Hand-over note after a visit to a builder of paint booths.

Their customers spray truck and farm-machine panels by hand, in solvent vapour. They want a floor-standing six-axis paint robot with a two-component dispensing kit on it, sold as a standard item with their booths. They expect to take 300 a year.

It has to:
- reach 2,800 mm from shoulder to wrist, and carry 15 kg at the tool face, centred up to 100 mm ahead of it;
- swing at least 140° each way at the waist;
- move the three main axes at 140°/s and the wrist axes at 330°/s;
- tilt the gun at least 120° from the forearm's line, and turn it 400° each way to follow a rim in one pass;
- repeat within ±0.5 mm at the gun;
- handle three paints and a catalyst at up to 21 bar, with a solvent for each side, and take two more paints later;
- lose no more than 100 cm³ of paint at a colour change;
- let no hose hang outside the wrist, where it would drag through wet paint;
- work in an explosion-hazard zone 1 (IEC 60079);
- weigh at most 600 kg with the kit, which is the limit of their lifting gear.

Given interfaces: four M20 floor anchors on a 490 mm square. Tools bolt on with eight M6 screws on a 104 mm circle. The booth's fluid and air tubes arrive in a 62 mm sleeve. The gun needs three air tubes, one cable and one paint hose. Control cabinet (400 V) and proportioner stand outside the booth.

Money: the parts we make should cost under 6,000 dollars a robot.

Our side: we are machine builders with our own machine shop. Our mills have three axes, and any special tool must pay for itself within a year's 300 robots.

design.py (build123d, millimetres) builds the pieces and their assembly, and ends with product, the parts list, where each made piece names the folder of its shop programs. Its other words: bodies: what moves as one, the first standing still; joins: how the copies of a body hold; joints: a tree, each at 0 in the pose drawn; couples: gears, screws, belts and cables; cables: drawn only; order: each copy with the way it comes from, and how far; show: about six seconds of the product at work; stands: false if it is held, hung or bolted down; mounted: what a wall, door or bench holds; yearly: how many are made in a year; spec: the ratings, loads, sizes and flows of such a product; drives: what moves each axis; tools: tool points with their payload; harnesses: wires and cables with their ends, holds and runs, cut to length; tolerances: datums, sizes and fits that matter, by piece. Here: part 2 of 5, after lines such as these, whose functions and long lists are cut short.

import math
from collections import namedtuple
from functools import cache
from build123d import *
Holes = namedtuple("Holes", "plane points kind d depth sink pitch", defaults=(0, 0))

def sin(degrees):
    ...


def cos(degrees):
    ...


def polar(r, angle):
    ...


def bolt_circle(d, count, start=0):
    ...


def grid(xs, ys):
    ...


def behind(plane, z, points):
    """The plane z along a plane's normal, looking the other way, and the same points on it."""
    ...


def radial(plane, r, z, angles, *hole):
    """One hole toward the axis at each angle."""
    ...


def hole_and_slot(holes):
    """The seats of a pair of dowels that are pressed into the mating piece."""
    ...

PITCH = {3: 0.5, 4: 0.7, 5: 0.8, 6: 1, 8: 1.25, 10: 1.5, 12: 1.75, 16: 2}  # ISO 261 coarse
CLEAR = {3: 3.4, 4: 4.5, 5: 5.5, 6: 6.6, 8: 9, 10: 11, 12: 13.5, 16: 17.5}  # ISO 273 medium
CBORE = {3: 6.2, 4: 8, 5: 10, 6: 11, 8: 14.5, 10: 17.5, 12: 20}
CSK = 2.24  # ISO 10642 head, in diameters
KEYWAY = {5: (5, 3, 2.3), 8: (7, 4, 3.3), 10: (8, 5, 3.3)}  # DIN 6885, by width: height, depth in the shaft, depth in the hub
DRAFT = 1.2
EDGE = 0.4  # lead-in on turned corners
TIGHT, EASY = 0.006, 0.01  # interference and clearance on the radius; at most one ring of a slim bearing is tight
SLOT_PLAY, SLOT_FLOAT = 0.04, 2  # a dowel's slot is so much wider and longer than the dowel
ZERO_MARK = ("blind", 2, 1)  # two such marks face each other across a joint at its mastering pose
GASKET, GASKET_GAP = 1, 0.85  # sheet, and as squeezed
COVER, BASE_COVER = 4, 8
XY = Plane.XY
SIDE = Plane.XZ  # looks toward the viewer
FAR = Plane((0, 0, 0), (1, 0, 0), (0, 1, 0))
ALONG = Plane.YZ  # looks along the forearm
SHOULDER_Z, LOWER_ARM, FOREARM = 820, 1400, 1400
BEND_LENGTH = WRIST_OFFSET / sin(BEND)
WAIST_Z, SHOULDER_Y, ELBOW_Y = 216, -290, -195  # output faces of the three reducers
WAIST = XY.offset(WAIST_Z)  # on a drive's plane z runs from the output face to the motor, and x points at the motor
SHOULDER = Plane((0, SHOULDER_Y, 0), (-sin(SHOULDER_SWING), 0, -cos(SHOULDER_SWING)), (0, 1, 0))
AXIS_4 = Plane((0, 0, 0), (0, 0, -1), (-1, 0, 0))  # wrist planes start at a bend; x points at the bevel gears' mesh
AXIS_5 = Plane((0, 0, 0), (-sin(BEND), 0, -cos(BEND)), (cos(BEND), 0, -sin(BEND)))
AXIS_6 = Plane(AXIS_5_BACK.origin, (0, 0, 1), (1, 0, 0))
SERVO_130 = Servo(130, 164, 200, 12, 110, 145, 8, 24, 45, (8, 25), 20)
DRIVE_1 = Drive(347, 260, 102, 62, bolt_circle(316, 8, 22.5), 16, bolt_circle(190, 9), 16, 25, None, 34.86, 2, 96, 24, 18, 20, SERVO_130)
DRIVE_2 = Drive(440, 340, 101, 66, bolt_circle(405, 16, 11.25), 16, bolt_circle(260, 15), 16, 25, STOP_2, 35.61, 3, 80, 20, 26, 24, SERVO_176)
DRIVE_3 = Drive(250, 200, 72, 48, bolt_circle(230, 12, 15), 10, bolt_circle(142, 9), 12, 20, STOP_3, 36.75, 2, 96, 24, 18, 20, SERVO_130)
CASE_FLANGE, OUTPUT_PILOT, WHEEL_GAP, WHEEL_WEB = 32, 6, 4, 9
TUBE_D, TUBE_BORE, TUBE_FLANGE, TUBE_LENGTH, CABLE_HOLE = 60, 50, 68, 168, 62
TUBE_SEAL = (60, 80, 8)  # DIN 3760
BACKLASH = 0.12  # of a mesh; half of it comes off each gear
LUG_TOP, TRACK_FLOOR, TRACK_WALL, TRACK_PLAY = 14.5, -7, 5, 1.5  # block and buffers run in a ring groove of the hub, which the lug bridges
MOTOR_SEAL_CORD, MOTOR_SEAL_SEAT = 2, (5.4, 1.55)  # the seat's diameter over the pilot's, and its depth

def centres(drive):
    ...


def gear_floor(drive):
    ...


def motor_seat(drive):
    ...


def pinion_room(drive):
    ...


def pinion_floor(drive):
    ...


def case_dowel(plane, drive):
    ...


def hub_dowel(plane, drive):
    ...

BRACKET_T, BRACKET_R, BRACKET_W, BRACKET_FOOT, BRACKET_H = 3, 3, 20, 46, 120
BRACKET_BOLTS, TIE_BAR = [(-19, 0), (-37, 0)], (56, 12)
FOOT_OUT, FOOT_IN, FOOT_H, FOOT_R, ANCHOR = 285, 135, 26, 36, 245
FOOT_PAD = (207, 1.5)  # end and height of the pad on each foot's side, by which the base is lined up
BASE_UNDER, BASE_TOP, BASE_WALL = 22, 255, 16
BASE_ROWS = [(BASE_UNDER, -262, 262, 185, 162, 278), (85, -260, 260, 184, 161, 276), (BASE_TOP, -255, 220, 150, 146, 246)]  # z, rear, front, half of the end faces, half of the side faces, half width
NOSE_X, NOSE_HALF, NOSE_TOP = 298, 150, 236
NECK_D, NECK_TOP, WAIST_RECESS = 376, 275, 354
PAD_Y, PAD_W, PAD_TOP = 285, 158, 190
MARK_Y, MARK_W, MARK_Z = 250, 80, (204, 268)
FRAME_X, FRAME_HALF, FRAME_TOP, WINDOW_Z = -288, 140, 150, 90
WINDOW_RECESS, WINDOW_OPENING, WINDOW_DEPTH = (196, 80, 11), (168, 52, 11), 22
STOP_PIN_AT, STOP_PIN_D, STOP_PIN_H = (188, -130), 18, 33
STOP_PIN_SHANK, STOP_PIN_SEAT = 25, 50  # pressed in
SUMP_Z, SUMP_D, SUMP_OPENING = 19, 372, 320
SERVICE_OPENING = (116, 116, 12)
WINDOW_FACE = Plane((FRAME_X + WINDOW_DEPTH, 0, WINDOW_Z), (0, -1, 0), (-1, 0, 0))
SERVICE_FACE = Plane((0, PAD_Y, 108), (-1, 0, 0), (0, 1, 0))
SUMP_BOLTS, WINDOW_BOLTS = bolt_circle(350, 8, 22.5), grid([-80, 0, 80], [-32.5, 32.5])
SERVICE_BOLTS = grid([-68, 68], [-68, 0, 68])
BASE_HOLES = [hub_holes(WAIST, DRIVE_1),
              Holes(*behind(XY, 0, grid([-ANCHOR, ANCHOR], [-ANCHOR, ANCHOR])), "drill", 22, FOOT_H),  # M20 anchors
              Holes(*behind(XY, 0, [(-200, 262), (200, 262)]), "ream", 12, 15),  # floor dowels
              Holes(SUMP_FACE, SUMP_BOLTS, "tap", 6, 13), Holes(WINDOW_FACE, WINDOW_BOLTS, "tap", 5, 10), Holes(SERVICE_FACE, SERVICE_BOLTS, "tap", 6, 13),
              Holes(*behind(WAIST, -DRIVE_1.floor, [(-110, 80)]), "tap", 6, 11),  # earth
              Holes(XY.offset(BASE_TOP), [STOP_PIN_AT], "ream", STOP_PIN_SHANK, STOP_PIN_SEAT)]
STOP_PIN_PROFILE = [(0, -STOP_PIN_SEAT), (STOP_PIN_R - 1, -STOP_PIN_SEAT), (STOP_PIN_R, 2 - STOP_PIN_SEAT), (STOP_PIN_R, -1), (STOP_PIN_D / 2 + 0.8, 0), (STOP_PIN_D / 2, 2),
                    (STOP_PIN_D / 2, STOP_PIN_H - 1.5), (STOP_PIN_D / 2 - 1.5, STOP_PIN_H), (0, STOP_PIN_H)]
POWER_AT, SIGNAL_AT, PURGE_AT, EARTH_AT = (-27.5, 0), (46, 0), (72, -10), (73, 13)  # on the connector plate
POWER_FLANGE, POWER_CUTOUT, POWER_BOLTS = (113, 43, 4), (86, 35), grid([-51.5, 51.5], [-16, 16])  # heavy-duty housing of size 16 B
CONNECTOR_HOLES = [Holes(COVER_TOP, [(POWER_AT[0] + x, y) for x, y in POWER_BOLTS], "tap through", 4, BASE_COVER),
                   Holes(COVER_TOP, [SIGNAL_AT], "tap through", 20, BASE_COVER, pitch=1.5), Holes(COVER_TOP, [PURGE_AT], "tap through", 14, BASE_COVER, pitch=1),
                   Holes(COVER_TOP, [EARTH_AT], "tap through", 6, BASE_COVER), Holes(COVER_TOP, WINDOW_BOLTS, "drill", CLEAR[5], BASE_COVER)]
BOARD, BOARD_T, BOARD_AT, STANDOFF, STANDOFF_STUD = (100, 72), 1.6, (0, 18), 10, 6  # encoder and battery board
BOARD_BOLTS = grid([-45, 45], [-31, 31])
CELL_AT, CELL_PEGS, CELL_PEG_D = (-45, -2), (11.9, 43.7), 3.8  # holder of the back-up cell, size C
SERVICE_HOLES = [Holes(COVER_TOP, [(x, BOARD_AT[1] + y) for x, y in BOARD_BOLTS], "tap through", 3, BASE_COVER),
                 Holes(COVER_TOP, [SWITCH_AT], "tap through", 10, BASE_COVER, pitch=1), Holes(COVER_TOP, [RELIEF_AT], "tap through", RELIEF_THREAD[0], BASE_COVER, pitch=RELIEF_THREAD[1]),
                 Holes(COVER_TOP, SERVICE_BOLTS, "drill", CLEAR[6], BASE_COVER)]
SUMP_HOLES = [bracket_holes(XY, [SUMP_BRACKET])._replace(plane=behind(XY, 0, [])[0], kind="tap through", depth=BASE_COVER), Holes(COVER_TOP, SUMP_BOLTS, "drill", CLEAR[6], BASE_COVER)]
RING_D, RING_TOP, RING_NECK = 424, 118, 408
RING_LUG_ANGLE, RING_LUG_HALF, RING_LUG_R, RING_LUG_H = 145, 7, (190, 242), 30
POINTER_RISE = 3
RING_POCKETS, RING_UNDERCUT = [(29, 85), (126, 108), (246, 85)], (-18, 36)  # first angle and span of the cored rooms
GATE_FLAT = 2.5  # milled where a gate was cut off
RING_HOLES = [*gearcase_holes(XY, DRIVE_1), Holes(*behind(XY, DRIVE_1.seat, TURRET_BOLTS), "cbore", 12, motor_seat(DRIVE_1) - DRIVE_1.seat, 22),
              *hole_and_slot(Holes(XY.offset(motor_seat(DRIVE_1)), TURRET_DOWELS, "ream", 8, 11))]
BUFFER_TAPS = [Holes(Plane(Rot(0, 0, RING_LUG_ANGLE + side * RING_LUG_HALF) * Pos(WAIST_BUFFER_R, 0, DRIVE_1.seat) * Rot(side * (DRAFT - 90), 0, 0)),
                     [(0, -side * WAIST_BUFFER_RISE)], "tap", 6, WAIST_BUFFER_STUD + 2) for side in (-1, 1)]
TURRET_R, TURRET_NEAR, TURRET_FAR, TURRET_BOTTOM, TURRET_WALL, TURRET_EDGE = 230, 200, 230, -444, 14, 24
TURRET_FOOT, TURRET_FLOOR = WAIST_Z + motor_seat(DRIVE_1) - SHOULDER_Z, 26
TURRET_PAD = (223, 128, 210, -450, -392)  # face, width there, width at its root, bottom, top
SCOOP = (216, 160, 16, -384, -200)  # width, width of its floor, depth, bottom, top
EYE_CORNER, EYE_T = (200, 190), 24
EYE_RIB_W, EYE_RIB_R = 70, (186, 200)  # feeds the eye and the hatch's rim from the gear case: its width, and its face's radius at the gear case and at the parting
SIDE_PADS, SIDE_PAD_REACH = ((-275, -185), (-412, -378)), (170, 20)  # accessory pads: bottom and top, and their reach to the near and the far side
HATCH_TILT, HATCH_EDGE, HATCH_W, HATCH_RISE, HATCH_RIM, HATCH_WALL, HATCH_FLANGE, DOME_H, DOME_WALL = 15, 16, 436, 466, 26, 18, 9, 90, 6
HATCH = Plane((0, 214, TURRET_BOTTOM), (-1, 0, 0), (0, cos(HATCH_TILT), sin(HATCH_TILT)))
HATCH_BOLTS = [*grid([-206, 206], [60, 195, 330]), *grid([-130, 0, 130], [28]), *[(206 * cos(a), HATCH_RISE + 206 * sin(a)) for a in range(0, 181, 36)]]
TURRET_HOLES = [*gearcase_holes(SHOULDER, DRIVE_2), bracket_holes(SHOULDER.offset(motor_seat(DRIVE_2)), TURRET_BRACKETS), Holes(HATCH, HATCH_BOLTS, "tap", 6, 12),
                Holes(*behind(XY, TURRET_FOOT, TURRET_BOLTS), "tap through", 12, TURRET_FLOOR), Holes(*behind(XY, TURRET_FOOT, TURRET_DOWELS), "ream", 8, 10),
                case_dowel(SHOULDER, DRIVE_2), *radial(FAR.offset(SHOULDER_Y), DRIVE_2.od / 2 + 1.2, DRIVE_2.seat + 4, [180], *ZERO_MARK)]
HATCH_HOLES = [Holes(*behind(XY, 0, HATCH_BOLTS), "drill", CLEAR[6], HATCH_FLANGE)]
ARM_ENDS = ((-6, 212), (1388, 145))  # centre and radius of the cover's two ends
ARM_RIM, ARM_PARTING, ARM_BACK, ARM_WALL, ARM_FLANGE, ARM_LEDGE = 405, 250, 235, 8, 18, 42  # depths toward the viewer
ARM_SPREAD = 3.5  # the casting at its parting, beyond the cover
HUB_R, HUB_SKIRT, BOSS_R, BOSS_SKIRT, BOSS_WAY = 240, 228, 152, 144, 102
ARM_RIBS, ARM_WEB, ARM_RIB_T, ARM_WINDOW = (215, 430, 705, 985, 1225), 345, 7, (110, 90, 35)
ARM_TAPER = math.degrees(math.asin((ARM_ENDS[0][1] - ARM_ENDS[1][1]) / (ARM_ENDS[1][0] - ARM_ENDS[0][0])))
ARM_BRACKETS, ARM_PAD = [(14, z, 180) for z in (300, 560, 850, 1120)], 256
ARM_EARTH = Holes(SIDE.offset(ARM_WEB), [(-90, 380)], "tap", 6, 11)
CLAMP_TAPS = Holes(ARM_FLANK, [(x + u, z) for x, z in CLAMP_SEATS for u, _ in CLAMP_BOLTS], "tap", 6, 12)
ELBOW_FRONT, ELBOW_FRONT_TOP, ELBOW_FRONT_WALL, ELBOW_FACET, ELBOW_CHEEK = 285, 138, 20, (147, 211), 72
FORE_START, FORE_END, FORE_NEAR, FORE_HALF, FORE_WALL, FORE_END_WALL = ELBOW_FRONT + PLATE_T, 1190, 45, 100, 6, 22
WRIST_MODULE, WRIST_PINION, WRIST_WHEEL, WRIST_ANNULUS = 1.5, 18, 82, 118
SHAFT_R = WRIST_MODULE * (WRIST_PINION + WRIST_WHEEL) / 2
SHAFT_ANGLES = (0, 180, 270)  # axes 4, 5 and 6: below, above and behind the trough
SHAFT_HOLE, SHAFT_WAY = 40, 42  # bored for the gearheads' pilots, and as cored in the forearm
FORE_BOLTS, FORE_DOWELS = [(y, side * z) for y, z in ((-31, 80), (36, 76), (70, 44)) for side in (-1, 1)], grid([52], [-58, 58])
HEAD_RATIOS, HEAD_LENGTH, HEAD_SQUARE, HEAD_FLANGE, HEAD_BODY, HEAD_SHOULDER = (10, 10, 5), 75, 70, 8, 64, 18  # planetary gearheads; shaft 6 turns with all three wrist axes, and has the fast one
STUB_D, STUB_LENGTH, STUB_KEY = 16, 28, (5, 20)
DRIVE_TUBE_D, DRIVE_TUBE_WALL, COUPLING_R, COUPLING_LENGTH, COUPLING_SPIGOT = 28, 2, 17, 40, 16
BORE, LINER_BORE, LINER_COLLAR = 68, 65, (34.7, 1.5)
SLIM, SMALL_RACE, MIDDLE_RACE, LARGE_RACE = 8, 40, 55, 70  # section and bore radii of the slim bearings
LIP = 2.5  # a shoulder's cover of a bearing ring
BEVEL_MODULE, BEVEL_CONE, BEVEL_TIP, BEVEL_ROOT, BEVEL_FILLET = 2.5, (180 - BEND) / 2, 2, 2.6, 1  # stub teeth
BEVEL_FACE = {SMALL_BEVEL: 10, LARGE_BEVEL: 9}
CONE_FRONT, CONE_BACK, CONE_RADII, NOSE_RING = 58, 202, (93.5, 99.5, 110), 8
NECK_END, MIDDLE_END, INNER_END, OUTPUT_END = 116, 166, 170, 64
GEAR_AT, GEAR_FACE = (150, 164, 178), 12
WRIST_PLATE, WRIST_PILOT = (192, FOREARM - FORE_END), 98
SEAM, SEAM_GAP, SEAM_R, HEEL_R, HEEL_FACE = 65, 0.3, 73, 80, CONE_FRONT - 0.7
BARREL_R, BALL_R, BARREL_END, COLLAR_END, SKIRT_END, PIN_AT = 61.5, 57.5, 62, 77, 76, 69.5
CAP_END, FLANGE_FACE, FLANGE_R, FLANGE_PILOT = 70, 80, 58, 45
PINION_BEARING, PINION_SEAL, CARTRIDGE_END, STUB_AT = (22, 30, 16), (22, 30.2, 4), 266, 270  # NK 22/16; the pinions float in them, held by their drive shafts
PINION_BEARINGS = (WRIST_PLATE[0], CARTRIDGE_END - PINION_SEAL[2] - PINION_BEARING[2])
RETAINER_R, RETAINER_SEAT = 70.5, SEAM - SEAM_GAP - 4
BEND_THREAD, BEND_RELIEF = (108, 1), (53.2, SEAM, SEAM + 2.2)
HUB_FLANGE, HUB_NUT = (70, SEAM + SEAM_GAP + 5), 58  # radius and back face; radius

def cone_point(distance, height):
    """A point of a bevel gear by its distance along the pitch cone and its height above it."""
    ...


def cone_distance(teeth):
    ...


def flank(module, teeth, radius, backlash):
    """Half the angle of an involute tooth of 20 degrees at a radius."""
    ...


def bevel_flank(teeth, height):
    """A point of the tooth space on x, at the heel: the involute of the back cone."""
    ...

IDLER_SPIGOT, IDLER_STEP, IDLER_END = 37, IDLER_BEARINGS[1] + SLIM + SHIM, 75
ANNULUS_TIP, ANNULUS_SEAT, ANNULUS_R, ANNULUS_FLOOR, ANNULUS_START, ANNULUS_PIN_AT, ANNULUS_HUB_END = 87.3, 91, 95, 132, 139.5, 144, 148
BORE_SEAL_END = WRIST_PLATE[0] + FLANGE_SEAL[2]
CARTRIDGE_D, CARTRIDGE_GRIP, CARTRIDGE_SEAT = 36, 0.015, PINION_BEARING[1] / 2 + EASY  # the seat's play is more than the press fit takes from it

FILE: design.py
# The spigot centres a cartridge. Its flange, screwed to the plate's back, takes the moment of the overhung pinion, and lies in a cored pocket of the forearm
CARTRIDGE_BODY, CARTRIDGE_BLANK, CARTRIDGE_FLANGE, CARTRIDGE_FLANGE_T = 38, 56, (39, 43, 4), 6
CARTRIDGE_BOLTS, CARTRIDGE_BACK = grid([-15.5, 15.5], [-17.5, 17.5]), WRIST_PLATE[1] + CARTRIDGE_FLANGE_T
CARTRIDGE_POCKET, CARTRIDGE_POCKET_DEPTH = (SHAFT_WAY, 46, 5.5), 12
CARTRIDGE_PLACES = [Rot(0, 0, a) * Pos(SHAFT_R, 0) for a in SHAFT_ANGLES]
CARTRIDGE_PROFILE = [(CARTRIDGE_SEAT, WRIST_PLATE[0]), (CARTRIDGE_D / 2 + CARTRIDGE_GRIP, WRIST_PLATE[0]), (CARTRIDGE_D / 2 + CARTRIDGE_GRIP, WRIST_PLATE[1]), (CARTRIDGE_BLANK / 2, WRIST_PLATE[1]),
                     (CARTRIDGE_BLANK / 2, CARTRIDGE_BACK), (CARTRIDGE_BODY / 2, CARTRIDGE_BACK), (CARTRIDGE_BODY / 2, CARTRIDGE_END),
                     (CARTRIDGE_SEAT, CARTRIDGE_END), (CARTRIDGE_SEAT, PINION_BEARINGS[1]), (13.5, PINION_BEARINGS[1]),
                     (13.5, WRIST_PLATE[0] + PINION_BEARING[2]), (CARTRIDGE_SEAT, WRIST_PLATE[0] + PINION_BEARING[2])]
DRIVE_SHAFT = (STUB_AT, FOREARM - ELBOW_FRONT - HEAD_SHOULDER)
DRIVE_TUBE_LENGTH = DRIVE_SHAFT[1] - DRIVE_SHAFT[0] - 2 * COUPLING_LENGTH
SHAFT_WAYS = ((FORE_START, FOREARM - DRIVE_SHAFT[1] + COUPLING_LENGTH + 4), (FOREARM - STUB_AT - COUPLING_LENGTH - 4, FORE_END))
# The hose passage is closed to the three grease rooms: straight liners turn with the gears, and at each bend an elbow reaches into both with an O-ring
ELBOW_SWEEP, ELBOW_BORE, ELBOW_SPIGOT, LINER_START = 35, 59, (LINER_BORE / 2 - 0.25, 34.5), 25
LINER_SEAL, LINER_SEAL_AT, LINER_GROOVE = (61.5, 2), 30.5, 2.7
LINERS = {"sleeve": (INNER_END - LINER_COLLAR[1], INNER_END), "idler": (IDLER_END, BEND_LENGTH - LINER_START), "output": (OUTPUT_END - LINER_COLLAR[1], OUTPUT_END)}  # collar, end


def liner_profile(name):
    (z, end), (collar, width), r = LINERS[name], LINER_COLLAR, BORE / 2 - 0.15
    return [(LINER_BORE / 2, LINER_START), (r, LINER_START), (r, z), (collar, z), (collar, z + width), *[(r, z + width), (r, end)] * (end > z + width), (LINER_BORE / 2, end)]


def wrist_pinion_profile(line):
    tip, z0, z1, journal = WRIST_MODULE * (WRIST_PINION / 2 + 1), GEAR_AT[line] - 0.5, GEAR_AT[line] + GEAR_FACE + 0.5, PINION_BEARING[0] / 2
    return [(0, z0), (tip, z0), (tip, z1), (journal, z1), (journal, STUB_AT - 2), (journal - 1, STUB_AT), (STUB_D / 2 - EASY, STUB_AT), (STUB_D / 2 - EASY, STUB_AT + STUB_LENGTH), (0, STUB_AT + STUB_LENGTH)]


NECK_BOLTS, MIDDLE_BOLTS, INNER_BOLTS = bolt_circle(133, 8, 22.5), bolt_circle(103, 8), bolt_circle(74, 10)
NECK_DOWELS, MIDDLE_DOWELS, INNER_DOWELS = bolt_circle(133, 2, 90), bolt_circle(103, 2, 22.5), bolt_circle(74, 2, 90)
RETAINER_BOLTS, HUB_DOWELS = bolt_circle(132.5, 12, 15), bolt_circle(128, 2)
HUB_BOLTS = [point for k, point in enumerate(bolt_circle(128, 12)) if k % 6]
GEAR_DOWEL, SLEEVE_DOWEL, LOCK_PIN = (4, 10), (3, 10), (4, 20)
DOWEL_SLIP = 0.03  # a dowel of the wrist is pressed into one piece, and its seat in the other is reamed so much over
LOCK_HOLE = LOCK_PIN[0] - 0.03  # an undersize reamer, for a press fit
NOSE_BOLTS, CONE_BOLTS, CAP_BOLTS = bolt_circle(174, 8, 22.5), bolt_circle(210, 8), bolt_circle(108, 8, 22.5)
TOOL_BOLTS, TOOL_DOWELS = bolt_circle(104, 8, 22.5), bolt_circle(104, 2)  # eight M6 and two dowels of 4 on a circle of 104


def on_axis_4(points):
    return [(-z, -y) for y, z in points]


def dowel_holes(plane, points, dowel):
    return Holes(plane, points, "ream", dowel[0], dowel[1] / 2)


def slip_holes(plane, points, dowel):
    return Holes(plane, points, "ream", dowel[0] + DOWEL_SLIP, dowel[1] / 2 + 0.5)


SKIRT_ANGLES, LOCK_ANGLES, LOCK_AT, ANNULUS_ANGLES = (25, 120, 260, 315), (45, 75, 135), 73, range(30, 360, 60)
IDLER_PIN = (3, 8, 0.6)  # ISO 8752: diameter, length, wall
KNUCKLE_PORTS = [Holes(FAR.offset(69.5), [(-13, 17), (2, 30)], "tap through", 6, 15)]  # grease goes in by one port of a room, and out by the other
BARREL_PORTS, CONE_PORTS = radial(AXIS_6, 58.5, -3, (225, 255), "tap through", 6, 9), radial(XY, 108.5, 183, (240, 300), "tap through", 6, 13)
CONE_MARK = radial(XY, CONE_RADII[0] + 0.2, CONE_FRONT + NOSE_RING + 3, [270], *ZERO_MARK)
KNUCKLE_HOLES = [Holes(AXIS_4.offset(NECK_END), NECK_BOLTS, "tap", 4, 11), dowel_holes(AXIS_4.offset(NECK_END), NECK_DOWELS, GEAR_DOWEL), Holes(AXIS_5.offset(RETAINER_SEAT), RETAINER_BOLTS, "tap", 3, 7, 8),
                 *KNUCKLE_PORTS, *radial(AXIS_4, HEEL_R + 1.5, HEEL_FACE - 3, [270], *ZERO_MARK), *radial(AXIS_5, SEAM_R + 0.5, RETAINER_SEAT - 1, [90], *ZERO_MARK)]
# The holes of the lock pins are reamed through housing, hub and gear once the hub is tight; here each piece has its own
BARREL_HOLES = [Holes(AXIS_6.offset(BARREL_END), CAP_BOLTS, "tap", 4, 9.5), Holes(*behind(AXIS_5, HUB_FLANGE[1], HUB_BOLTS), "tap", 4, 8.2, 9.6), dowel_holes(*behind(AXIS_5, HUB_FLANGE[1], HUB_DOWELS), GEAR_DOWEL),
                *radial(AXIS_5, SEAM_R, LOCK_AT, LOCK_ANGLES, "ream through", LOCK_HOLE, 15.5), *BARREL_PORTS,
                *radial(AXIS_5, SEAM_R, SEAM + 3, [90], *ZERO_MARK), *radial(AXIS_6, BARREL_R, BARREL_END - 3, [270], *ZERO_MARK)]
BEND_HUB_HOLES = [Holes(*behind(XY, SEAM + SEAM_GAP, HUB_BOLTS), "csk", 4, 5), Holes(*behind(XY, SEAM + SEAM_GAP, HUB_DOWELS), "ream through", GEAR_DOWEL[0] + DOWEL_SLIP, 5),
                  *radial(XY, HUB_NUT, LOCK_AT, LOCK_ANGLES, "ream through", LOCK_HOLE, 5)]
BEND_GEAR_HOLES = [*radial(XY, BEND_THREAD[0] / 2, LOCK_AT, LOCK_ANGLES, "ream through", LOCK_HOLE, 6.5),
                   *radial(XY, BEND_THREAD[0] / 2, PIN_AT, SKIRT_ANGLES, "drill", 3.6, 7)]  # the idler's pins are driven through here
RETAINER_HOLES = [Holes(XY.offset(SEAM - SEAM_GAP), RETAINER_BOLTS, "csk", 3, 4)]
IDLER_HOLES = radial(XY, IDLER_SPIGOT + 0.1, PIN_AT, SKIRT_ANGLES, "drill", IDLER_PIN[0], 4)
IDLER_RING_HOLES = radial(XY, SMALL_RACE + LIP, BEND_LENGTH - PIN_AT, [180 - a for a in SKIRT_ANGLES], "drill", IDLER_PIN[0], 6)
MIDDLE_SLEEVE_HOLES = [Holes(XY.offset(MIDDLE_END), MIDDLE_BOLTS, "tap", 4, 8), dowel_holes(XY.offset(MIDDLE_END), MIDDLE_DOWELS, GEAR_DOWEL)]
INNER_SLEEVE_HOLES = [Holes(XY.offset(INNER_END), INNER_BOLTS, "tap", 3, 8), dowel_holes(XY.offset(INNER_END), INNER_DOWELS, SLEEVE_DOWEL)]
OUTPUT_HUB_HOLES = [Holes(XY.offset(OUTPUT_END), INNER_BOLTS, "tap", 3, 8), dowel_holes(XY.offset(OUTPUT_END), INNER_DOWELS, SLEEVE_DOWEL)]
GEAR_HUB_HOLES = [Holes(XY.offset(ANNULUS_FLOOR), NECK_BOLTS, "drill", CLEAR[4], ANNULUS_FLOOR - NECK_END), slip_holes(*behind(XY, NECK_END, NECK_DOWELS), GEAR_DOWEL),
                  *radial(XY, ANNULUS_SEAT, ANNULUS_PIN_AT, ANNULUS_ANGLES, "ream through", GEAR_DOWEL[0], 7.5)]
ANNULUS_HOLES = radial(XY, ANNULUS_R, ANNULUS_PIN_AT, ANNULUS_ANGLES, "ream through", GEAR_DOWEL[0], 4.5)
MIDDLE_GEAR_HOLES = [Holes(XY.offset(GEAR_AT[1] + GEAR_FACE), MIDDLE_BOLTS, "cbore", 4, 10, 4.5), slip_holes(*behind(XY, MIDDLE_END, MIDDLE_DOWELS), GEAR_DOWEL)]
INNER_GEAR_HOLES = [Holes(XY.offset(BORE_SEAL_END), INNER_BOLTS, "cbore", 3, BORE_SEAL_END - INNER_END, 17.5), slip_holes(*behind(XY, INNER_END, INNER_DOWELS), SLEEVE_DOWEL)]
FLANGE_HOLES = [Holes(XY.offset(FLANGE_FACE - 3), INNER_BOLTS, "cbore", 3, 13, 3.5), Holes(XY.offset(FLANGE_FACE), TOOL_BOLTS, "tap through", 6, 9.5),
                Holes(XY.offset(FLANGE_FACE), TOOL_DOWELS, "ream", 4, 5), slip_holes(*behind(XY, OUTPUT_END, INNER_DOWELS), SLEEVE_DOWEL), *radial(XY, FLANGE_R, CAP_END + 3, [270], *ZERO_MARK)]
CAP_HOLES = [Holes(XY.offset(CAP_END), CAP_BOLTS, "csk", 4, CAP_END - BARREL_END)]
NOSE_HOLES = [Holes(*behind(XY, CONE_FRONT, NOSE_BOLTS), "csk", 4, NOSE_RING)]
CONE_HOLES = [Holes(*behind(XY, CONE_FRONT + NOSE_RING, NOSE_BOLTS), "tap", 4, 10), Holes(XY.offset(CONE_BACK), CONE_BOLTS, "tap", 5, 9.5)]
CARTRIDGE_HOLES = [Holes(XY.offset(CARTRIDGE_BACK), CARTRIDGE_BOLTS, "drill", CLEAR[4], CARTRIDGE_FLANGE_T)]
WRIST_PLATE_HOLES = [Holes(*behind(XY, WRIST_PLATE[0], on_axis_4(FORE_BOLTS)), "cbore", 8, 18, 11), Holes(XY.offset(WRIST_PLATE[1]), CONE_BOLTS, "drill", CLEAR[5], 8),
                     *hole_and_slot(Holes(XY.offset(WRIST_PLATE[1]), on_axis_4(FORE_DOWELS), "ream", 8, 11)),
                     Holes(XY.offset(WRIST_PLATE[1]), [tuple((place * Pos(*bolt)).position)[:2] for place in CARTRIDGE_PLACES for bolt in CARTRIDGE_BOLTS], "tap", 4, 11.5)]

# ---- Gun bracket and gun: x runs out from the tool flange's face
DISC_R, DISC_T, DISC_BORE = 59, 11, 54
CHEEK_X, CHEEK_Z, CHEEK_T, CHEEK_GAP, CHEEK_R = (DISC_T, 293), (-32, 40), 12, 60, 21
CHEEK_SLOT = ((68, 21), 41, 18)
SPACER_X, SPACER_T, SPACER_Z, SPACER_HOLE = 103, 20, (-38, 46), 30
SPACER_BOLTS, GUN_BOLTS, CHEEK_ROOTS = grid([SPACER_X], [-21, 17]), grid([272], [9, 23]), (-16, 20)
DISC_PROFILE = [(DISC_BORE / 2, -2.5), (FLANGE_PILOT - 0.1, -2.5), (FLANGE_PILOT - 0.1, 0), (DISC_R, 0), (DISC_R, DISC_T), (DISC_BORE / 2, DISC_T)]
DISC_HOLES = [Holes(XY.offset(DISC_T), TOOL_BOLTS, "cbore", 6, DISC_T, 6.5), Holes(*behind(XY, -2.5, grid(CHEEK_ROOTS, [-36, 36])), "cbore", 5, DISC_T + 2.5, 8),
              Holes(*behind(XY, 0, TOOL_DOWELS), "ream", 4 + DOWEL_SLIP, 6)]
DISC_EARTH = Holes(XY.offset(DISC_T), [(0, -51)], "tap through", 6, DISC_T)
CHEEK_HOLES = [Holes(SIDE.offset(CHEEK_T / 2), SPACER_BOLTS + GUN_BOLTS, "drill", CLEAR[6], CHEEK_T), Holes(*behind(ALONG, DISC_T, grid([0], CHEEK_ROOTS)), "tap", 5, 17)]
SPACER_HOLES = [Holes(SIDE.offset(CHEEK_GAP / 2), SPACER_BOLTS, "tap", 6, 18.5, 21), Holes(*behind(SIDE, -CHEEK_GAP / 2, SPACER_BOLTS), "tap", 6, 18.5, 21)]
GUN_TOP, GUN_DIP, GUN_LENGTH = (287, 91), 61, 142
GUN_MANIFOLD = [(228, -43), (244, -56), (296, -25), (322, -10), (290, 50), (262, 38), (228, 30)]
GUN_PORT_X, PAINT_PORT, AIR_COUPLING = 212, (0, 15), (0, -5)
SWIVEL_BODY, SWIVEL_LENGTH = 22, 36


# ======== Features shared by the pieces
ON_BASE = (Align.CENTER, Align.CENTER, Align.MIN)
CUT = Mode.SUBTRACT


def broken(profile, edge=EDGE):
    """A counter-clockwise profile with its square outside corners chamfered."""
    points = []
    for a, b, c in zip(profile[-1:] + profile, profile, profile[1:] + profile[:1]):
        come, go = Vector(b) - Vector(a), Vector(c) - Vector(b)
        if b[0] > 0 and come.normalized().cross(go.normalized()).Z > 0.99 and min(come.length, go.length) > 2.2 * edge:
            points += [tuple(Vector(b) - come.normalized() * edge)[:2], tuple(Vector(b) + go.normalized() * edge)[:2]]
        else:
            points.append(b)
    return points


def outline(points, radius=0, plane=XY):
    with BuildSketch(plane) as sketch:
        with BuildLine():
            Polyline(*points, close=True)
        make_face()
        if radius:
            fillet(sketch.vertices(), radius)
    return sketch.sketch


def rectangle(x0, x1, y0, y1, radius=0, plane=XY):
    return outline([(x0, y0), (x1, y0), (x1, y1), (x0, y1)], radius, plane)


def panel(size, plane=XY, at=(0, 0)):
    """A centred rectangle of width, height and corner radius."""
    return rectangle(at[0] - size[0] / 2, at[0] + size[0] / 2, at[1] - size[1] / 2, at[1] + size[1] / 2, size[2], plane)


def disc(d, plane=XY):
    with BuildSketch(plane) as sketch:
        Circle(d / 2)
    return sketch.sketch


def hexagon(flats, plane=XY):
    return outline(bolt_circle(flats / cos(30), 6), 0, plane)


def spin(profile, plane=XY, mode=Mode.ADD):
    """Revolves a profile of radius and height about a plane's normal."""
    revolve(outline(profile, 0, Plane(plane.origin, plane.x_dir, -plane.y_dir)), Axis(plane.origin, plane.z_dir), mode=mode)


def rod(d, z0, z1, plane=XY, at=((0, 0),), mode=Mode.ADD):
    with Locations(*[plane.location * Pos(x, y, z0) for x, y in at]):
        Cylinder(d / 2, z1 - z0, align=ON_BASE, mode=mode)


def block(x0, x1, y0, y1, z0, z1, mode=Mode.ADD):
    with Locations((x0, y0, z0)):
        Box(x1 - x0, y1 - y0, z1 - z0, align=Align.MIN, mode=mode)


def tap_drill(holes):
    return round(holes.d - (holes.pitch or PITCH[holes.d]) + 0.01, 1)


def drilled_depth(holes):
    """The full diameter's depth of the drill under a blind thread or a reamed seat."""
    return holes.depth + 1.5 if holes.kind == "ream" else holes.sink or holes.depth + 3 * (holes.pitch or PITCH[holes.d])


def dowel_slot(d, plane, inset=0):
    return slot(d + SLOT_FLOAT - 2 * inset, d + SLOT_PLAY - 2 * inset, plane)


def hole_shape(holes):
    r, depth = holes.d / 2, holes.depth
    if holes.kind.startswith("slot"):
        with BuildPart() as shape:
            extrude(dowel_slot(holes.d, XY.offset(0.2)), -depth - 0.2)
        return shape.part
    if holes.kind in ("tap", "ream"):
        core, end = (tap_drill(holes) if holes.kind == "tap" else holes.d - 0.2 - 0.3 * (holes.d > 13)) / 2, drilled_depth(holes)
        side = [(r, 0), (r, -depth), (core, -depth), (core, -end), (0, -end - core * sin(20) / cos(20))]
    elif holes.kind == "cbore":
        side = [(CBORE[holes.d] / 2, 0), (CBORE[holes.d] / 2, -holes.sink), (CLEAR[holes.d] / 2, -holes.sink), (CLEAR[holes.d] / 2, -depth), (0, -depth)]
    elif holes.kind == "csk":
        side = [(CSK * r, 0), (CLEAR[holes.d] / 2, CLEAR[holes.d] / 2 - CSK * r), (CLEAR[holes.d] / 2, -depth), (0, -depth)]
    else:
        side = [(r, 0), (r, -depth), (0, -depth - (holes.kind == "blind") * r * sin(20) / cos(20))]
    with BuildPart() as shape:
        spin([(0, 0.2), (side[0][0], 0.2), *side[holes.kind != "csk":]])
    return shape.part


def mouths(holes, lift=0):
    """A place on each hole: at its mouth, or on the floor of its counterbore."""
    return [holes.plane.location * Pos(x, y, lift - (holes.kind == "cbore") * holes.sink) for x, y in holes.points]


def drill(groups):
    tools = []
    for holes in groups:
        shape = hole_shape(holes)
        tools += [holes.plane.location * Pos(x, y) * shape for x, y in holes.points]
    add(tools, mode=CUT)


def slab(sketch, up, down, r_up=0, r_down=0):
    """A cast body on its parting outline, drafted both ways, with rounded edges."""
    with BuildPart() as part:
        if down:
            extrude(sketch, down, taper=DRAFT)
            if r_down:
                fillet(part.edges().group_by(Axis.Z)[-1], r_down)
            mirror(about=XY, mode=Mode.REPLACE)
        extrude(sketch, up, taper=DRAFT)
        if r_up:
            fillet(part.edges().group_by(Axis.Z)[-1], r_up)
    return part.part


def pillow(sketch, z0, z1, radius):
    """A cored room: an outline from z0 to z1 with its edges rounded."""
    with BuildPart() as part:
        extrude(Pos(0, 0, z0) * sketch, z1 - z0)
        fillet(part.edges().group_by(Axis.Z)[0] + part.edges().group_by(Axis.Z)[-1], radius)
    return part.part


def gear(module, teeth, z, backlash, root=1.25, tip=1.05, phase=0):
    """The outline of a spur gear with a tooth on x."""
    pitch = module * teeth / 2
    low, high = pitch - root * module, pitch + tip * module
    start = max(low, pitch * cos(20))
    side = [(r, flank(module, teeth, r, backlash)) for r in (start, 0.6 * start + 0.4 * high, high)]
    edges = []
    for k in range(teeth):
        a = 360 * (k + phase) / teeth
        rise, fall = [polar(r, a - half) for r, half in side], [polar(r, a + half) for r, half in side[::-1]]
        feet = [polar(low, a - side[0][1]), polar(low, a + side[0][1]), polar(low, a + 360 / teeth - side[0][1])]
        edges += [Edge.make_three_point_arc(*rise), Edge.make_line(rise[-1], fall[0]), Edge.make_three_point_arc(*fall), Edge.make_line(*feet[1:])]
        if start > low:
            edges += [Edge.make_line(feet[0], rise[0]), Edge.make_line(fall[-1], feet[1])]
    return Pos(0, 0, z) * Face(Wire(edges))


def cut_teeth(module, teeth, z0, z1, backlash=BACKLASH):
    spaces = Face(Wire.make_circle(module * (teeth / 2 + 3), XY.offset(z0)), [gear(module, teeth, z0, backlash).outer_wire()])
    extrude(spaces, z1 - z0, dir=(0, 0, 1), mode=CUT)


def bevel_space(teeth, distance):
    """The tooth space on x, square to the pitch cone at a distance from the apex."""
    x, z = cone_point(distance, 0)
    plane = Plane((x, 0, z), (0, -1, 0), (-x, 0, -z))
    rays = [bevel_flank(teeth, height) for height in (-BEVEL_ROOT, 0, BEVEL_TIP + 0.3)]
    side = [tuple(plane.to_local_coords(ray * (-distance / ray.dot(plane.z_dir))))[:2] for ray in rays]
    with BuildSketch(plane) as sketch:
        with BuildLine():
            ThreePointArc(*side)
            mirror(about=Plane.YZ)
            for u, v in side[::2]:
                Line((u, v), (-u, v))
        make_face()
        fillet(sketch.vertices().sort_by_distance((0, side[0][1], 0))[:2], BEVEL_FILLET)
    return sketch.sketch.wire()


def cut_bevel_teeth(teeth, phase=0):
    heel = cone_distance(teeth)
    space = Solid.make_loft([bevel_space(teeth, distance) for distance in (heel - BEVEL_FACE[teeth] - 1, heel + 1)], ruled=True)
    with PolarLocations(0, teeth, 360 * phase / teeth):
        add(space, mode=CUT)


def cut_hub_keyway(bore, width, length):
    block(0, bore / 2 + KEYWAY[width][2], -width / 2, width / 2, 0, length, CUT)


def key_seat(shaft, key, z):
    """The floor of a shaft's keyway, which looks along x."""
    return Plane((shaft / 2 - KEYWAY[key[0]][1], 0, z), (0, 0, 1), (1, 0, 0))


def slot(length, width, plane=XY):
    with BuildSketch(plane) as sketch:
        SlotOverall(length, width)
    return sketch.sketch


def cut_gearcase(plane, drive):
    """Reducer pilot and gear room, the cable tube's seal seat, the motor's pilot with its O-ring's seat, and the pinion's room."""
    top, r = motor_seat(drive), drive.pilot / 2
    spin([(0, drive.seat - 1), (r + 2, drive.seat - 1), (r, drive.seat + 1), (r, gear_floor(drive)), (33, gear_floor(drive)), (33, top - TUBE_SEAL[2] - 1),
          (TUBE_SEAL[1] / 2, top - TUBE_SEAL[2] - 1), (TUBE_SEAL[1] / 2, top + 1), (0, top + 1)], plane, CUT)
    rod(drive.servo.pilot, top - 6, top + 1, plane, [(centres(drive), 0)], CUT)
    rod(drive.servo.pilot + MOTOR_SEAL_SEAT[0], top - MOTOR_SEAL_SEAT[1], top + 1, plane, [(centres(drive), 0)], CUT)
    rod(pinion_room(drive), pinion_floor(drive), top, plane, [(centres(drive), 0)], CUT)


def hub_step(drive):
    """The height of the recess's floor over the output's face."""
    return LUG_TOP if drive.stop else OUTPUT_PILOT


def cut_hub(plane, drive, recess, rim):
    """The recess that shrouds a reducer, the pilot of its output, and the cables' way."""
    r, step = drive.pilot / 2, hub_step(drive)
    spin([(0, -drive.floor - 1), (CABLE_HOLE / 2, -drive.floor - 1), (CABLE_HOLE / 2, 0), (r, 0), (r, step - 1), (r + 1, step), (recess / 2, step), (recess / 2, rim + 1), (0, rim + 1)], plane, CUT)


def stop_arc(radii, angle, offset, corner):
    """Part of a ring about -x. Each end lies an offset beyond the radius at an angle."""
    (x0, y0), (x1, y1) = [polar(r, angle + math.degrees(math.asin(offset / r))) for r in radii]
    with BuildSketch() as sketch:
        with BuildLine():
            ThreePointArc((x1, y1), (-radii[1], 0), (x1, -y1))
            Line((x1, -y1), (x0, -y0))
            ThreePointArc((x0, -y0), (-radii[0], 0), (x0, y0))
            Line((x0, y0), (x1, y1))
        make_face()
        fillet(sketch.vertices(), corner)
    return sketch.sketch


def track_radii(drive, inset=0):
    return drive.pilot / 2 + TRACK_WALL + inset, drive.stop.recess / 2 - inset


def stop_track(drive, inset=0):
    """The groove in a hub; the lug is what stands between its ends."""
    return stop_arc(track_radii(drive, inset), drive.stop.lug, inset - drive.stop.buffer / 2, drive.stop.corner - inset)


def turned(profile, holes=()):
    with BuildPart() as part:
        spin(broken(profile))
        if holes:
            drill(holes)
    return part.part


def flat(sketch, thickness, bolts=(), screw=6, opening=None, holes=()):
    """A cover or gasket cut from sheet."""
    with BuildPart() as part:
        extrude(sketch, thickness)
        if opening:
            extrude(opening, thickness, mode=CUT)
        if bolts:
            rod(CLEAR[screw], 0, thickness, at=bolts, mode=CUT)
        if holes:
            drill(holes)
    return part.part

# ======== Base
def base_section(row, inset=0, z=None):
    level, rear, front, end, side, half = row
    rear, front, half, end, side = rear + inset, front - inset, half - inset, end - 0.4 * inset, side - 0.4 * inset
    corners = [(front, -end), (front, end), (side, half), (-side, half), (rear, end), (rear, -end), (-side, -half), (side, -half)]
    return outline(corners, 24, XY.offset(z or level))


def base_pad(side, stock=0):
    """The pad on the near or far side, with drafted flanks."""
    lean = (PAD_TOP - BASE_UNDER) * sin(DRAFT)
    with BuildPart() as pad:
        extrude(outline([(-PAD_W / 2 - lean, BASE_UNDER), (PAD_W / 2 + lean, BASE_UNDER), (PAD_W / 2, PAD_TOP), (-PAD_W / 2, PAD_TOP)], 0, SIDE), PAD_Y + stock, dir=(0, side, 0))
        fillet(pad.edges().filter_by(Axis.Y).group_by(Axis.Z)[-1], 12)
    return pad.part


def base_feet(stock=0):
    with BuildPart() as feet:
        with Locations((0, 0, BASE_UNDER)):
            add(slab(rectangle(FOOT_IN, FOOT_OUT, FOOT_IN, FOOT_OUT, FOOT_R), FOOT_H - BASE_UNDER, BASE_UNDER + stock, 3))
            add(slab(rectangle(FOOT_IN + 1, FOOT_PAD[0], FOOT_OUT - FOOT_R - 4, FOOT_OUT + FOOT_PAD[1], 1), 2, BASE_UNDER + stock))
        mirror(about=SIDE)
        mirror(about=ALONG)
    return feet.solids()


@cache
def base_skin():
    boxes = [slab(rectangle(100, NOSE_X + 6, -NOSE_HALF - 2, NOSE_HALF + 2, 14), NOSE_TOP - BASE_UNDER, 0, 6),
             slab(rectangle(FRAME_X - 1, -200, -FRAME_HALF, FRAME_HALF, 10), FRAME_TOP - BASE_UNDER, 0, 4)]
    with BuildPart() as skin:
        loft([base_section(row) for row in BASE_ROWS], ruled=True)
        fillet(skin.edges().group_by(Axis.Z)[-1], 6)
        block(-MARK_W / 2, MARK_W / 2, -PAD_Y, -MARK_Y + 6, MARK_Z[0], BASE_TOP, CUT)
        add(Pos(0, 0, MARK_Z[0] - 1) * slab(rectangle(-MARK_W / 2 - 2, MARK_W / 2 + 2, -MARK_Y, -MARK_Y + 34, 4), MARK_Z[1] - MARK_Z[0] + 1, 0, 2))  # zero mark of axis 1
        add([Pos(0, 0, BASE_UNDER) * box for box in boxes])
        add([base_pad(-1), base_pad(1)])
        add(base_feet())
        spin([(0, BASE_TOP - 5), (NECK_D / 2 + 6, BASE_TOP - 5), (NECK_D / 2 + 0.5, BASE_TOP + 4), (NECK_D / 2, NECK_TOP), (0, NECK_TOP)])
        spin([(0, SUMP_Z), (SUMP_D / 2 + 2, SUMP_Z), (SUMP_D / 2 + 4, BASE_UNDER + 1), (0, BASE_UNDER + 1)])
    return skin.part


@cache
def base_room():
    low, deck = BASE_UNDER + BASE_WALL + 2, WAIST_Z - DRIVE_1.floor
    with BuildPart() as room:
        loft([base_section(BASE_ROWS[0], BASE_WALL, low), base_section(BASE_ROWS[1], BASE_WALL), base_section(BASE_ROWS[2], BASE_WALL, BASE_TOP - BASE_WALL)], ruled=True)
        add(pillow(rectangle(150, NOSE_X - BASE_WALL, BASE_WALL - NOSE_HALF, NOSE_HALF - BASE_WALL, 16), low + 1, NOSE_TOP - BASE_WALL, 6))
        spin([(0, deck), (NECK_D / 2 - 6, deck), (NECK_D / 2 + 8, deck + 14), (NECK_D / 2 + 8, BASE_TOP), (0, BASE_TOP)], mode=CUT)
        rod(STOP_PIN_SHANK + 30, BASE_TOP - STOP_PIN_SEAT - 13, BASE_TOP, at=[STOP_PIN_AT], mode=CUT)
        with PolarLocations(0, 4, 45):  # ribs from the deck down to the feet
            add(Solid.extrude(outline([(170, BASE_TOP), (170, deck - 6), (290, low - 1), (330, low - 1), (330, BASE_TOP)], 0, SIDE.offset(7)).face(), (0, 14, 0)), mode=CUT)
    return room.part


def make_base():
    with BuildPart() as part:
        add(base_skin())
        split(bisect_by=ALONG.offset(NOSE_X), keep=Keep.BOTTOM)
        add(base_room(), mode=CUT)
        cut_hub(WAIST, DRIVE_1, WAIST_RECESS, NECK_TOP - WAIST_Z)
        rod(SUMP_OPENING, 0, 60, mode=CUT)
        extrude(panel(WINDOW_RECESS, WINDOW_FACE), 30, mode=CUT)
        extrude(panel(WINDOW_OPENING, WINDOW_FACE), -30, mode=CUT)
        extrude(panel(SERVICE_OPENING, SERVICE_FACE), -50, mode=CUT)
        drill([*BASE_HOLES, hub_dowel(WAIST, DRIVE_1)])
    return part.part


def make_stop_pin():
    return turned(STOP_PIN_PROFILE)


def make_bottom_cover():
    return flat(disc(SUMP_D), BASE_COVER, holes=SUMP_HOLES)


def make_bottom_gasket():
    return flat(disc(SUMP_D), GASKET, SUMP_BOLTS, opening=disc(SUMP_OPENING))


def service_outline():
    return panel((PAD_W - 2, PAD_W - 2, 10))


def make_service_cover():
    return flat(service_outline(), BASE_COVER, holes=SERVICE_HOLES)


def make_service_gasket():
    return flat(service_outline(), GASKET, SERVICE_BOLTS, opening=panel(SERVICE_OPENING))


def connector_outline():
    return panel((WINDOW_RECESS[0] - 1, WINDOW_RECESS[1] - 1, WINDOW_RECESS[2]))


def make_connector_plate():
    return flat(connector_outline(), BASE_COVER, opening=panel((*POWER_CUTOUT, 3), at=POWER_AT), holes=CONNECTOR_HOLES)


def make_connector_gasket():
    return flat(connector_outline(), GASKET, WINDOW_BOLTS, 5, panel(WINDOW_OPENING))


def make_encoder_board():
    with BuildPart() as part:
        Box(*BOARD, BOARD_T, align=ON_BASE)
        rod(3.2, 0, BOARD_T, at=BOARD_BOLTS, mode=CUT)
        rod(CELL_PEG_D, 0, BOARD_T, at=[(CELL_AT[0] + x, CELL_AT[1]) for x in CELL_PEGS], mode=CUT)
    return part.part


def make_cable_bracket():
    with BuildPart() as part:
        with BuildSketch(SIDE) as side:
            Polygon((-BRACKET_FOOT, 0), (0, 0), (0, BRACKET_H), (-BRACKET_T, BRACKET_H), (-BRACKET_T, BRACKET_T), (-BRACKET_FOOT, BRACKET_T), align=None)
            fillet(side.vertices().sort_by_distance((-BRACKET_T, BRACKET_T, 0))[0], BRACKET_R)
            fillet(side.vertices().sort_by_distance((0, 0, 0))[0], BRACKET_R + BRACKET_T)
        extrude(amount=BRACKET_W / 2, both=True)
        extrude(panel((*TIE_BAR, 3), ALONG, (0, BRACKET_H - TIE_BAR[1] / 2)), -BRACKET_T)
        rod(CLEAR[5], 0, BRACKET_T, at=BRACKET_BOLTS, mode=CUT)
    return part.part


# ======== Turret
@cache
def ring_skin():
    low, top, r = DRIVE_1.seat, motor_seat(DRIVE_1), RING_D / 2
    lug = [polar(RING_LUG_R[k], RING_LUG_ANGLE + side * RING_LUG_HALF) for k, side in ((0, -1), (1, -1), (1, 1), (0, 1))]
    with BuildPart() as skin:
        spin([(0, low), (r + 0.6, low), (r - 0.6, RING_TOP - 3), (r - 3, RING_TOP), (RING_NECK / 2 + 1, RING_TOP + 1), (RING_NECK / 2, top), (0, top)])
        loft([rectangle(-8, 8, -r - POINTER_RISE, -r + 6, 2.5, XY.offset(low)), rectangle(-3, 3, 1 - r - POINTER_RISE, -r + 6, 2, XY.offset(RING_TOP - 4))])  # zero pointer
        add(Pos(0, 0, low) * slab(outline(lug, 4), RING_LUG_H, 0, 2))
    return skin.part


def sector(profile, start, span):
    with BuildPart() as part:
        revolve(outline(profile, 4, SIDE.rotated((0, 0, start))), Axis.Z, span)
    return part.part


def ring_pockets():
    top = motor_seat(DRIVE_1) + 10
    return [sector([(175, 78), (191, 78), (195, top), (161, top), (164, 104), (173, 102)], *pocket) for pocket in RING_POCKETS]


def ring_undercut():
    return sector([(110, 101), (190, 101), (190, 117), (110, 117)], *RING_UNDERCUT)


def make_turret_ring():  # cast apart from the turret so that the motor's seat can be milled
    with BuildPart() as part:
        add(ring_skin())
        split(bisect_by=FAR.offset(RING_D / 2 - GATE_FLAT), keep=Keep.BOTTOM)
        add([*ring_pockets(), ring_undercut()], mode=CUT)
        cut_gearcase(XY, DRIVE_1)
        drill([*RING_HOLES, *BUFFER_TAPS, case_dowel(XY, DRIVE_1)])
    return part.part


def arch(half, bottom, centre, corner):
    """Straight sides under a half round."""
    with BuildSketch() as sketch:
        with BuildLine():
            Polyline((-half, centre), (-half, bottom), (half, bottom), (half, centre))
            ThreePointArc((half, centre), (0, centre + half), (-half, centre))
        make_face()
        fillet(sketch.vertices().group_by(Axis.Y)[0], corner)
    return sketch.sketch


def hatch_outline(inset=0):
    return arch(HATCH_W / 2 - inset, HATCH_EDGE + inset, HATCH_RISE, 30 if inset < 20 else 60)


def turret_scoop(grow=0):
    wide, narrow, depth, low, high = SCOOP
    with BuildPart() as scoop:
        loft([rectangle(-wide / 2 - grow, wide / 2 + grow, low - grow, high, 12, SIDE.offset(TURRET_NEAR + 1 - grow)),
              rectangle(-narrow / 2 - grow, narrow / 2 + grow, low + 45 - grow, high - 8, 12, SIDE.offset(TURRET_NEAR - depth - grow))])
    return scoop.part


@cache
def turret_skin():
    face, narrow, wide, low, high = TURRET_PAD
    x, z = EYE_CORNER
    eye = [(x - 42, z - 9), (x - 9, z - 42), (x - 9, z - 9)]
    with BuildPart() as skin:
        add(SIDE * slab(arch(TURRET_R, TURRET_BOTTOM, 0, 32), TURRET_NEAR, TURRET_FAR, TURRET_EDGE))
        add(turret_scoop(), mode=CUT)
        spin([(0, DRIVE_2.seat), (DRIVE_2.od / 2 + 1, DRIVE_2.seat), (DRIVE_2.od / 2 + 3, DRIVE_2.seat + 60), (0, DRIVE_2.seat + 60)], SHOULDER)
        rod(RING_NECK, TURRET_FOOT, TURRET_BOTTOM + 20)
        loft([rectangle(-wide / 2 - 4, wide / 2 + 4, low - 2, high + 12, 4, SIDE.offset(150)), rectangle(-wide / 2, wide / 2, low - 1, high + 8, 4, SIDE.offset(TURRET_NEAR + 2)),
              rectangle(-narrow / 2, narrow / 2, low, high, 4, SIDE.offset(face))], ruled=True)
        add(SIDE * slab(rectangle(x - 110, x, z - 110, z, 6), EYE_T / 2, EYE_T / 2, 3, 3))  # lifting eye
        extrude(outline(eye, 4, SIDE), EYE_T / 2 + 1, both=True, taper=-2 * DRAFT, mode=CUT)
        add([SIDE * slab(rectangle(TURRET_R - 20, TURRET_R + 4, z0, z1, 9), *SIDE_PAD_REACH, 3, 3) for z0, z1 in SIDE_PADS])
    return skin.part


@cache
def turret_room():
    top, motor, (x, z) = motor_seat(DRIVE_2), centres(DRIVE_2), EYE_CORNER
    with BuildPart() as room:
        add(SIDE * pillow(arch(TURRET_R - TURRET_WALL - 2, TURRET_FOOT + TURRET_FLOOR, 0, 16), -TURRET_FAR, TURRET_NEAR - TURRET_WALL, 10))
        split(bisect_by=HATCH.offset(-HATCH_WALL), keep=Keep.BOTTOM)
        add(turret_scoop(TURRET_WALL), mode=CUT)
        spin([(0, 90), (222, 90), (222, 106), (213, 113), (186, 113), (184, top - 6), (178, top), (0, top)], SHOULDER, CUT)  # gear case
        extrude(panel((184, 184, 20), SHOULDER.offset(top), (motor, 0)), -36, mode=CUT)
        rod(pinion_room(DRIVE_2) + 28, 90, top - 1, SHOULDER, [(motor, 0)], CUT)
        extrude(rectangle(88, 134, 105, 215, 12, SHOULDER.offset(top)), -18, mode=CUT)  # shelf for a cable bracket
        rib = [(EYE_RIB_R[0], -TURRET_NEAR), (TURRET_R, -TURRET_NEAR), (TURRET_R, TURRET_FAR), (EYE_RIB_R[1], TURRET_FAR), (EYE_RIB_R[1], 0)]
        extrude(outline(rib, 0, Plane((0, 0, 0), (x, 0, z), (-z, 0, x))), EYE_RIB_W / 2, both=True, mode=CUT)
    return room.part


def motor_opening(plane):
    """In the turret's floor, for the waist motor and the cables."""
    x, half = centres(DRIVE_1), SERVO_130.square / 2 + 4
    return outline([(-52, -50), (-18, -88), (30, -88), (50, -half), (x + half - 17, -half), (x + half, 17 - half), (x + half, half - 17), (x + half - 17, half), (50, half), (30, 88), (-18, 88), (-52, 50)], 12, plane)


def make_turret():
    with BuildPart() as part:
        add(turret_skin())
        split(bisect_by=HATCH, keep=Keep.BOTTOM)
        add(turret_room(), mode=CUT)
        extrude(HATCH * hatch_outline(HATCH_RIM), -HATCH_WALL - 1, mode=CUT)
        extrude(motor_opening(XY.offset(TURRET_FOOT)), TURRET_FLOOR + 1, mode=CUT)
        cut_gearcase(SHOULDER, DRIVE_2)
        drill(TURRET_HOLES)
    return part.part


def dome(wall=0):
    with BuildPart() as part:
        extrude(arch(HATCH_W / 2 - 22 - wall, 38 + wall, HATCH_RISE, 72 - wall), DOME_H - wall, taper=12)
        fillet(part.edges().group_by(Axis.Z)[-1], 44 - wall)
    return part.part


def make_turret_cover():
    with BuildPart() as part:
        add(slab(hatch_outline(), HATCH_FLANGE, 0, 2))
        split(bisect_by=FAR.offset(HATCH_EDGE + GATE_FLAT / 5))
        add(dome())
        add(dome(DOME_WALL), mode=CUT)
        drill(HATCH_HOLES)
    return part.part


def make_turret_gasket():
    return flat(hatch_outline(), GASKET, HATCH_BOLTS, opening=hatch_outline(HATCH_RIM))


# ======== Lower arm
def arm_outline(grow=0):
    (z0, r0), (z1, r1) = [(z, r + grow) for z, r in ARM_ENDS]
    (x0, h0), (x1, h1) = polar(r0, ARM_TAPER), polar(r1, ARM_TAPER)
    with BuildSketch() as sketch:
        with BuildLine():
            ThreePointArc((-x0, z0 + h0), (0, z0 - r0), (x0, z0 + h0))
            Line((x0, z0 + h0), (x1, z1 + h1))
            ThreePointArc((x1, z1 + h1), (0, z1 + r1), (-x1, z1 + h1))
            Line((-x1, z1 + h1), (-x0, z0 + h0))
        make_face()
    return sketch.sketch


def arm_opening(grow=0):
    """Inside the cover's ledge, and wider over the elbow's screws."""
    return arm_outline(grow - ARM_LEDGE) + Pos(0, LOWER_ARM) * disc(2 * (BOSS_WAY + grow))


@cache
def arm_skin():
    tip = SIDE.shift_origin((0, 0, LOWER_ARM))
    with BuildPart() as skin:
        add(SIDE.offset(ARM_PARTING) * slab(arm_outline(ARM_SPREAD), ARM_RIM - ARM_PARTING, ARM_PARTING - ARM_BACK, 0, 12))
        spin([(0, HUB_SKIRT), (HUB_R - 3, HUB_SKIRT), (HUB_R - 0.5, HUB_SKIRT + 3), (HUB_R, ARM_PARTING), (HUB_R - 0.4, 264), (200, 390), (0, 390)], SIDE)
        spin([(0, BOSS_SKIRT), (BOSS_R - 6, BOSS_SKIRT), (BOSS_R - 2.5, BOSS_SKIRT + 4), (BOSS_R, ARM_PARTING), (BOSS_R - 24, 350), (0, 350)], tip)
    return skin.part


def arm_web():
    """Its windows carry the cores, and the cable brackets stand in them."""
    with BuildSketch() as sketch:
        add(rectangle(-HUB_R, HUB_R, ARM_RIBS[0], ARM_RIBS[-1]))
        for x, z, _ in ARM_BRACKETS:
            add(panel(ARM_WINDOW, at=(x + BRACKET_FOOT / 2, z)), mode=CUT)
    return sketch.sketch


@cache
def arm_room():
    floor, tip = ARM_BACK + ARM_WALL, SIDE.shift_origin((0, 0, LOWER_ARM))
    hub, boss = -SHOULDER_Y + DRIVE_2.floor, -ELBOW_Y + DRIVE_3.floor
    with BuildPart() as room:
        add(SIDE.offset(ARM_PARTING) * slab(arm_outline(ARM_SPREAD - ARM_WALL), ARM_RIM - ARM_FLANGE - ARM_PARTING, ARM_PARTING - floor, 5, 5))
        spin([(0, boss), (122, boss), (128, boss + 6), (128, floor + 10), (0, floor + 10)], tip)
        spin([(0, 200), (HUB_R - 6, 200), (HUB_R - 6, hub - 8), (HUB_R - 14, hub), (0, hub)], SIDE, CUT)
        for z in ARM_RIBS:
            block(-HUB_R, HUB_R, -ARM_WEB, -ARM_BACK, z - ARM_RIB_T / 2, z + ARM_RIB_T / 2, CUT)
        extrude(SIDE.offset(ARM_WEB) * arm_web(), ARM_RIB_T, dir=(0, 1, 0), mode=CUT)
        for x, z, _ in ARM_BRACKETS:
            extrude(rectangle(x - 4, x + BRACKET_FOOT + 4, z - 14, z + 14, 6, SIDE.offset(ARM_PAD)), -20, mode=CUT)
        for holes in (CLAMP_TAPS, ARM_EARTH):
            rod(22, -20, 0, holes.plane, holes.points, CUT)
    return room.part
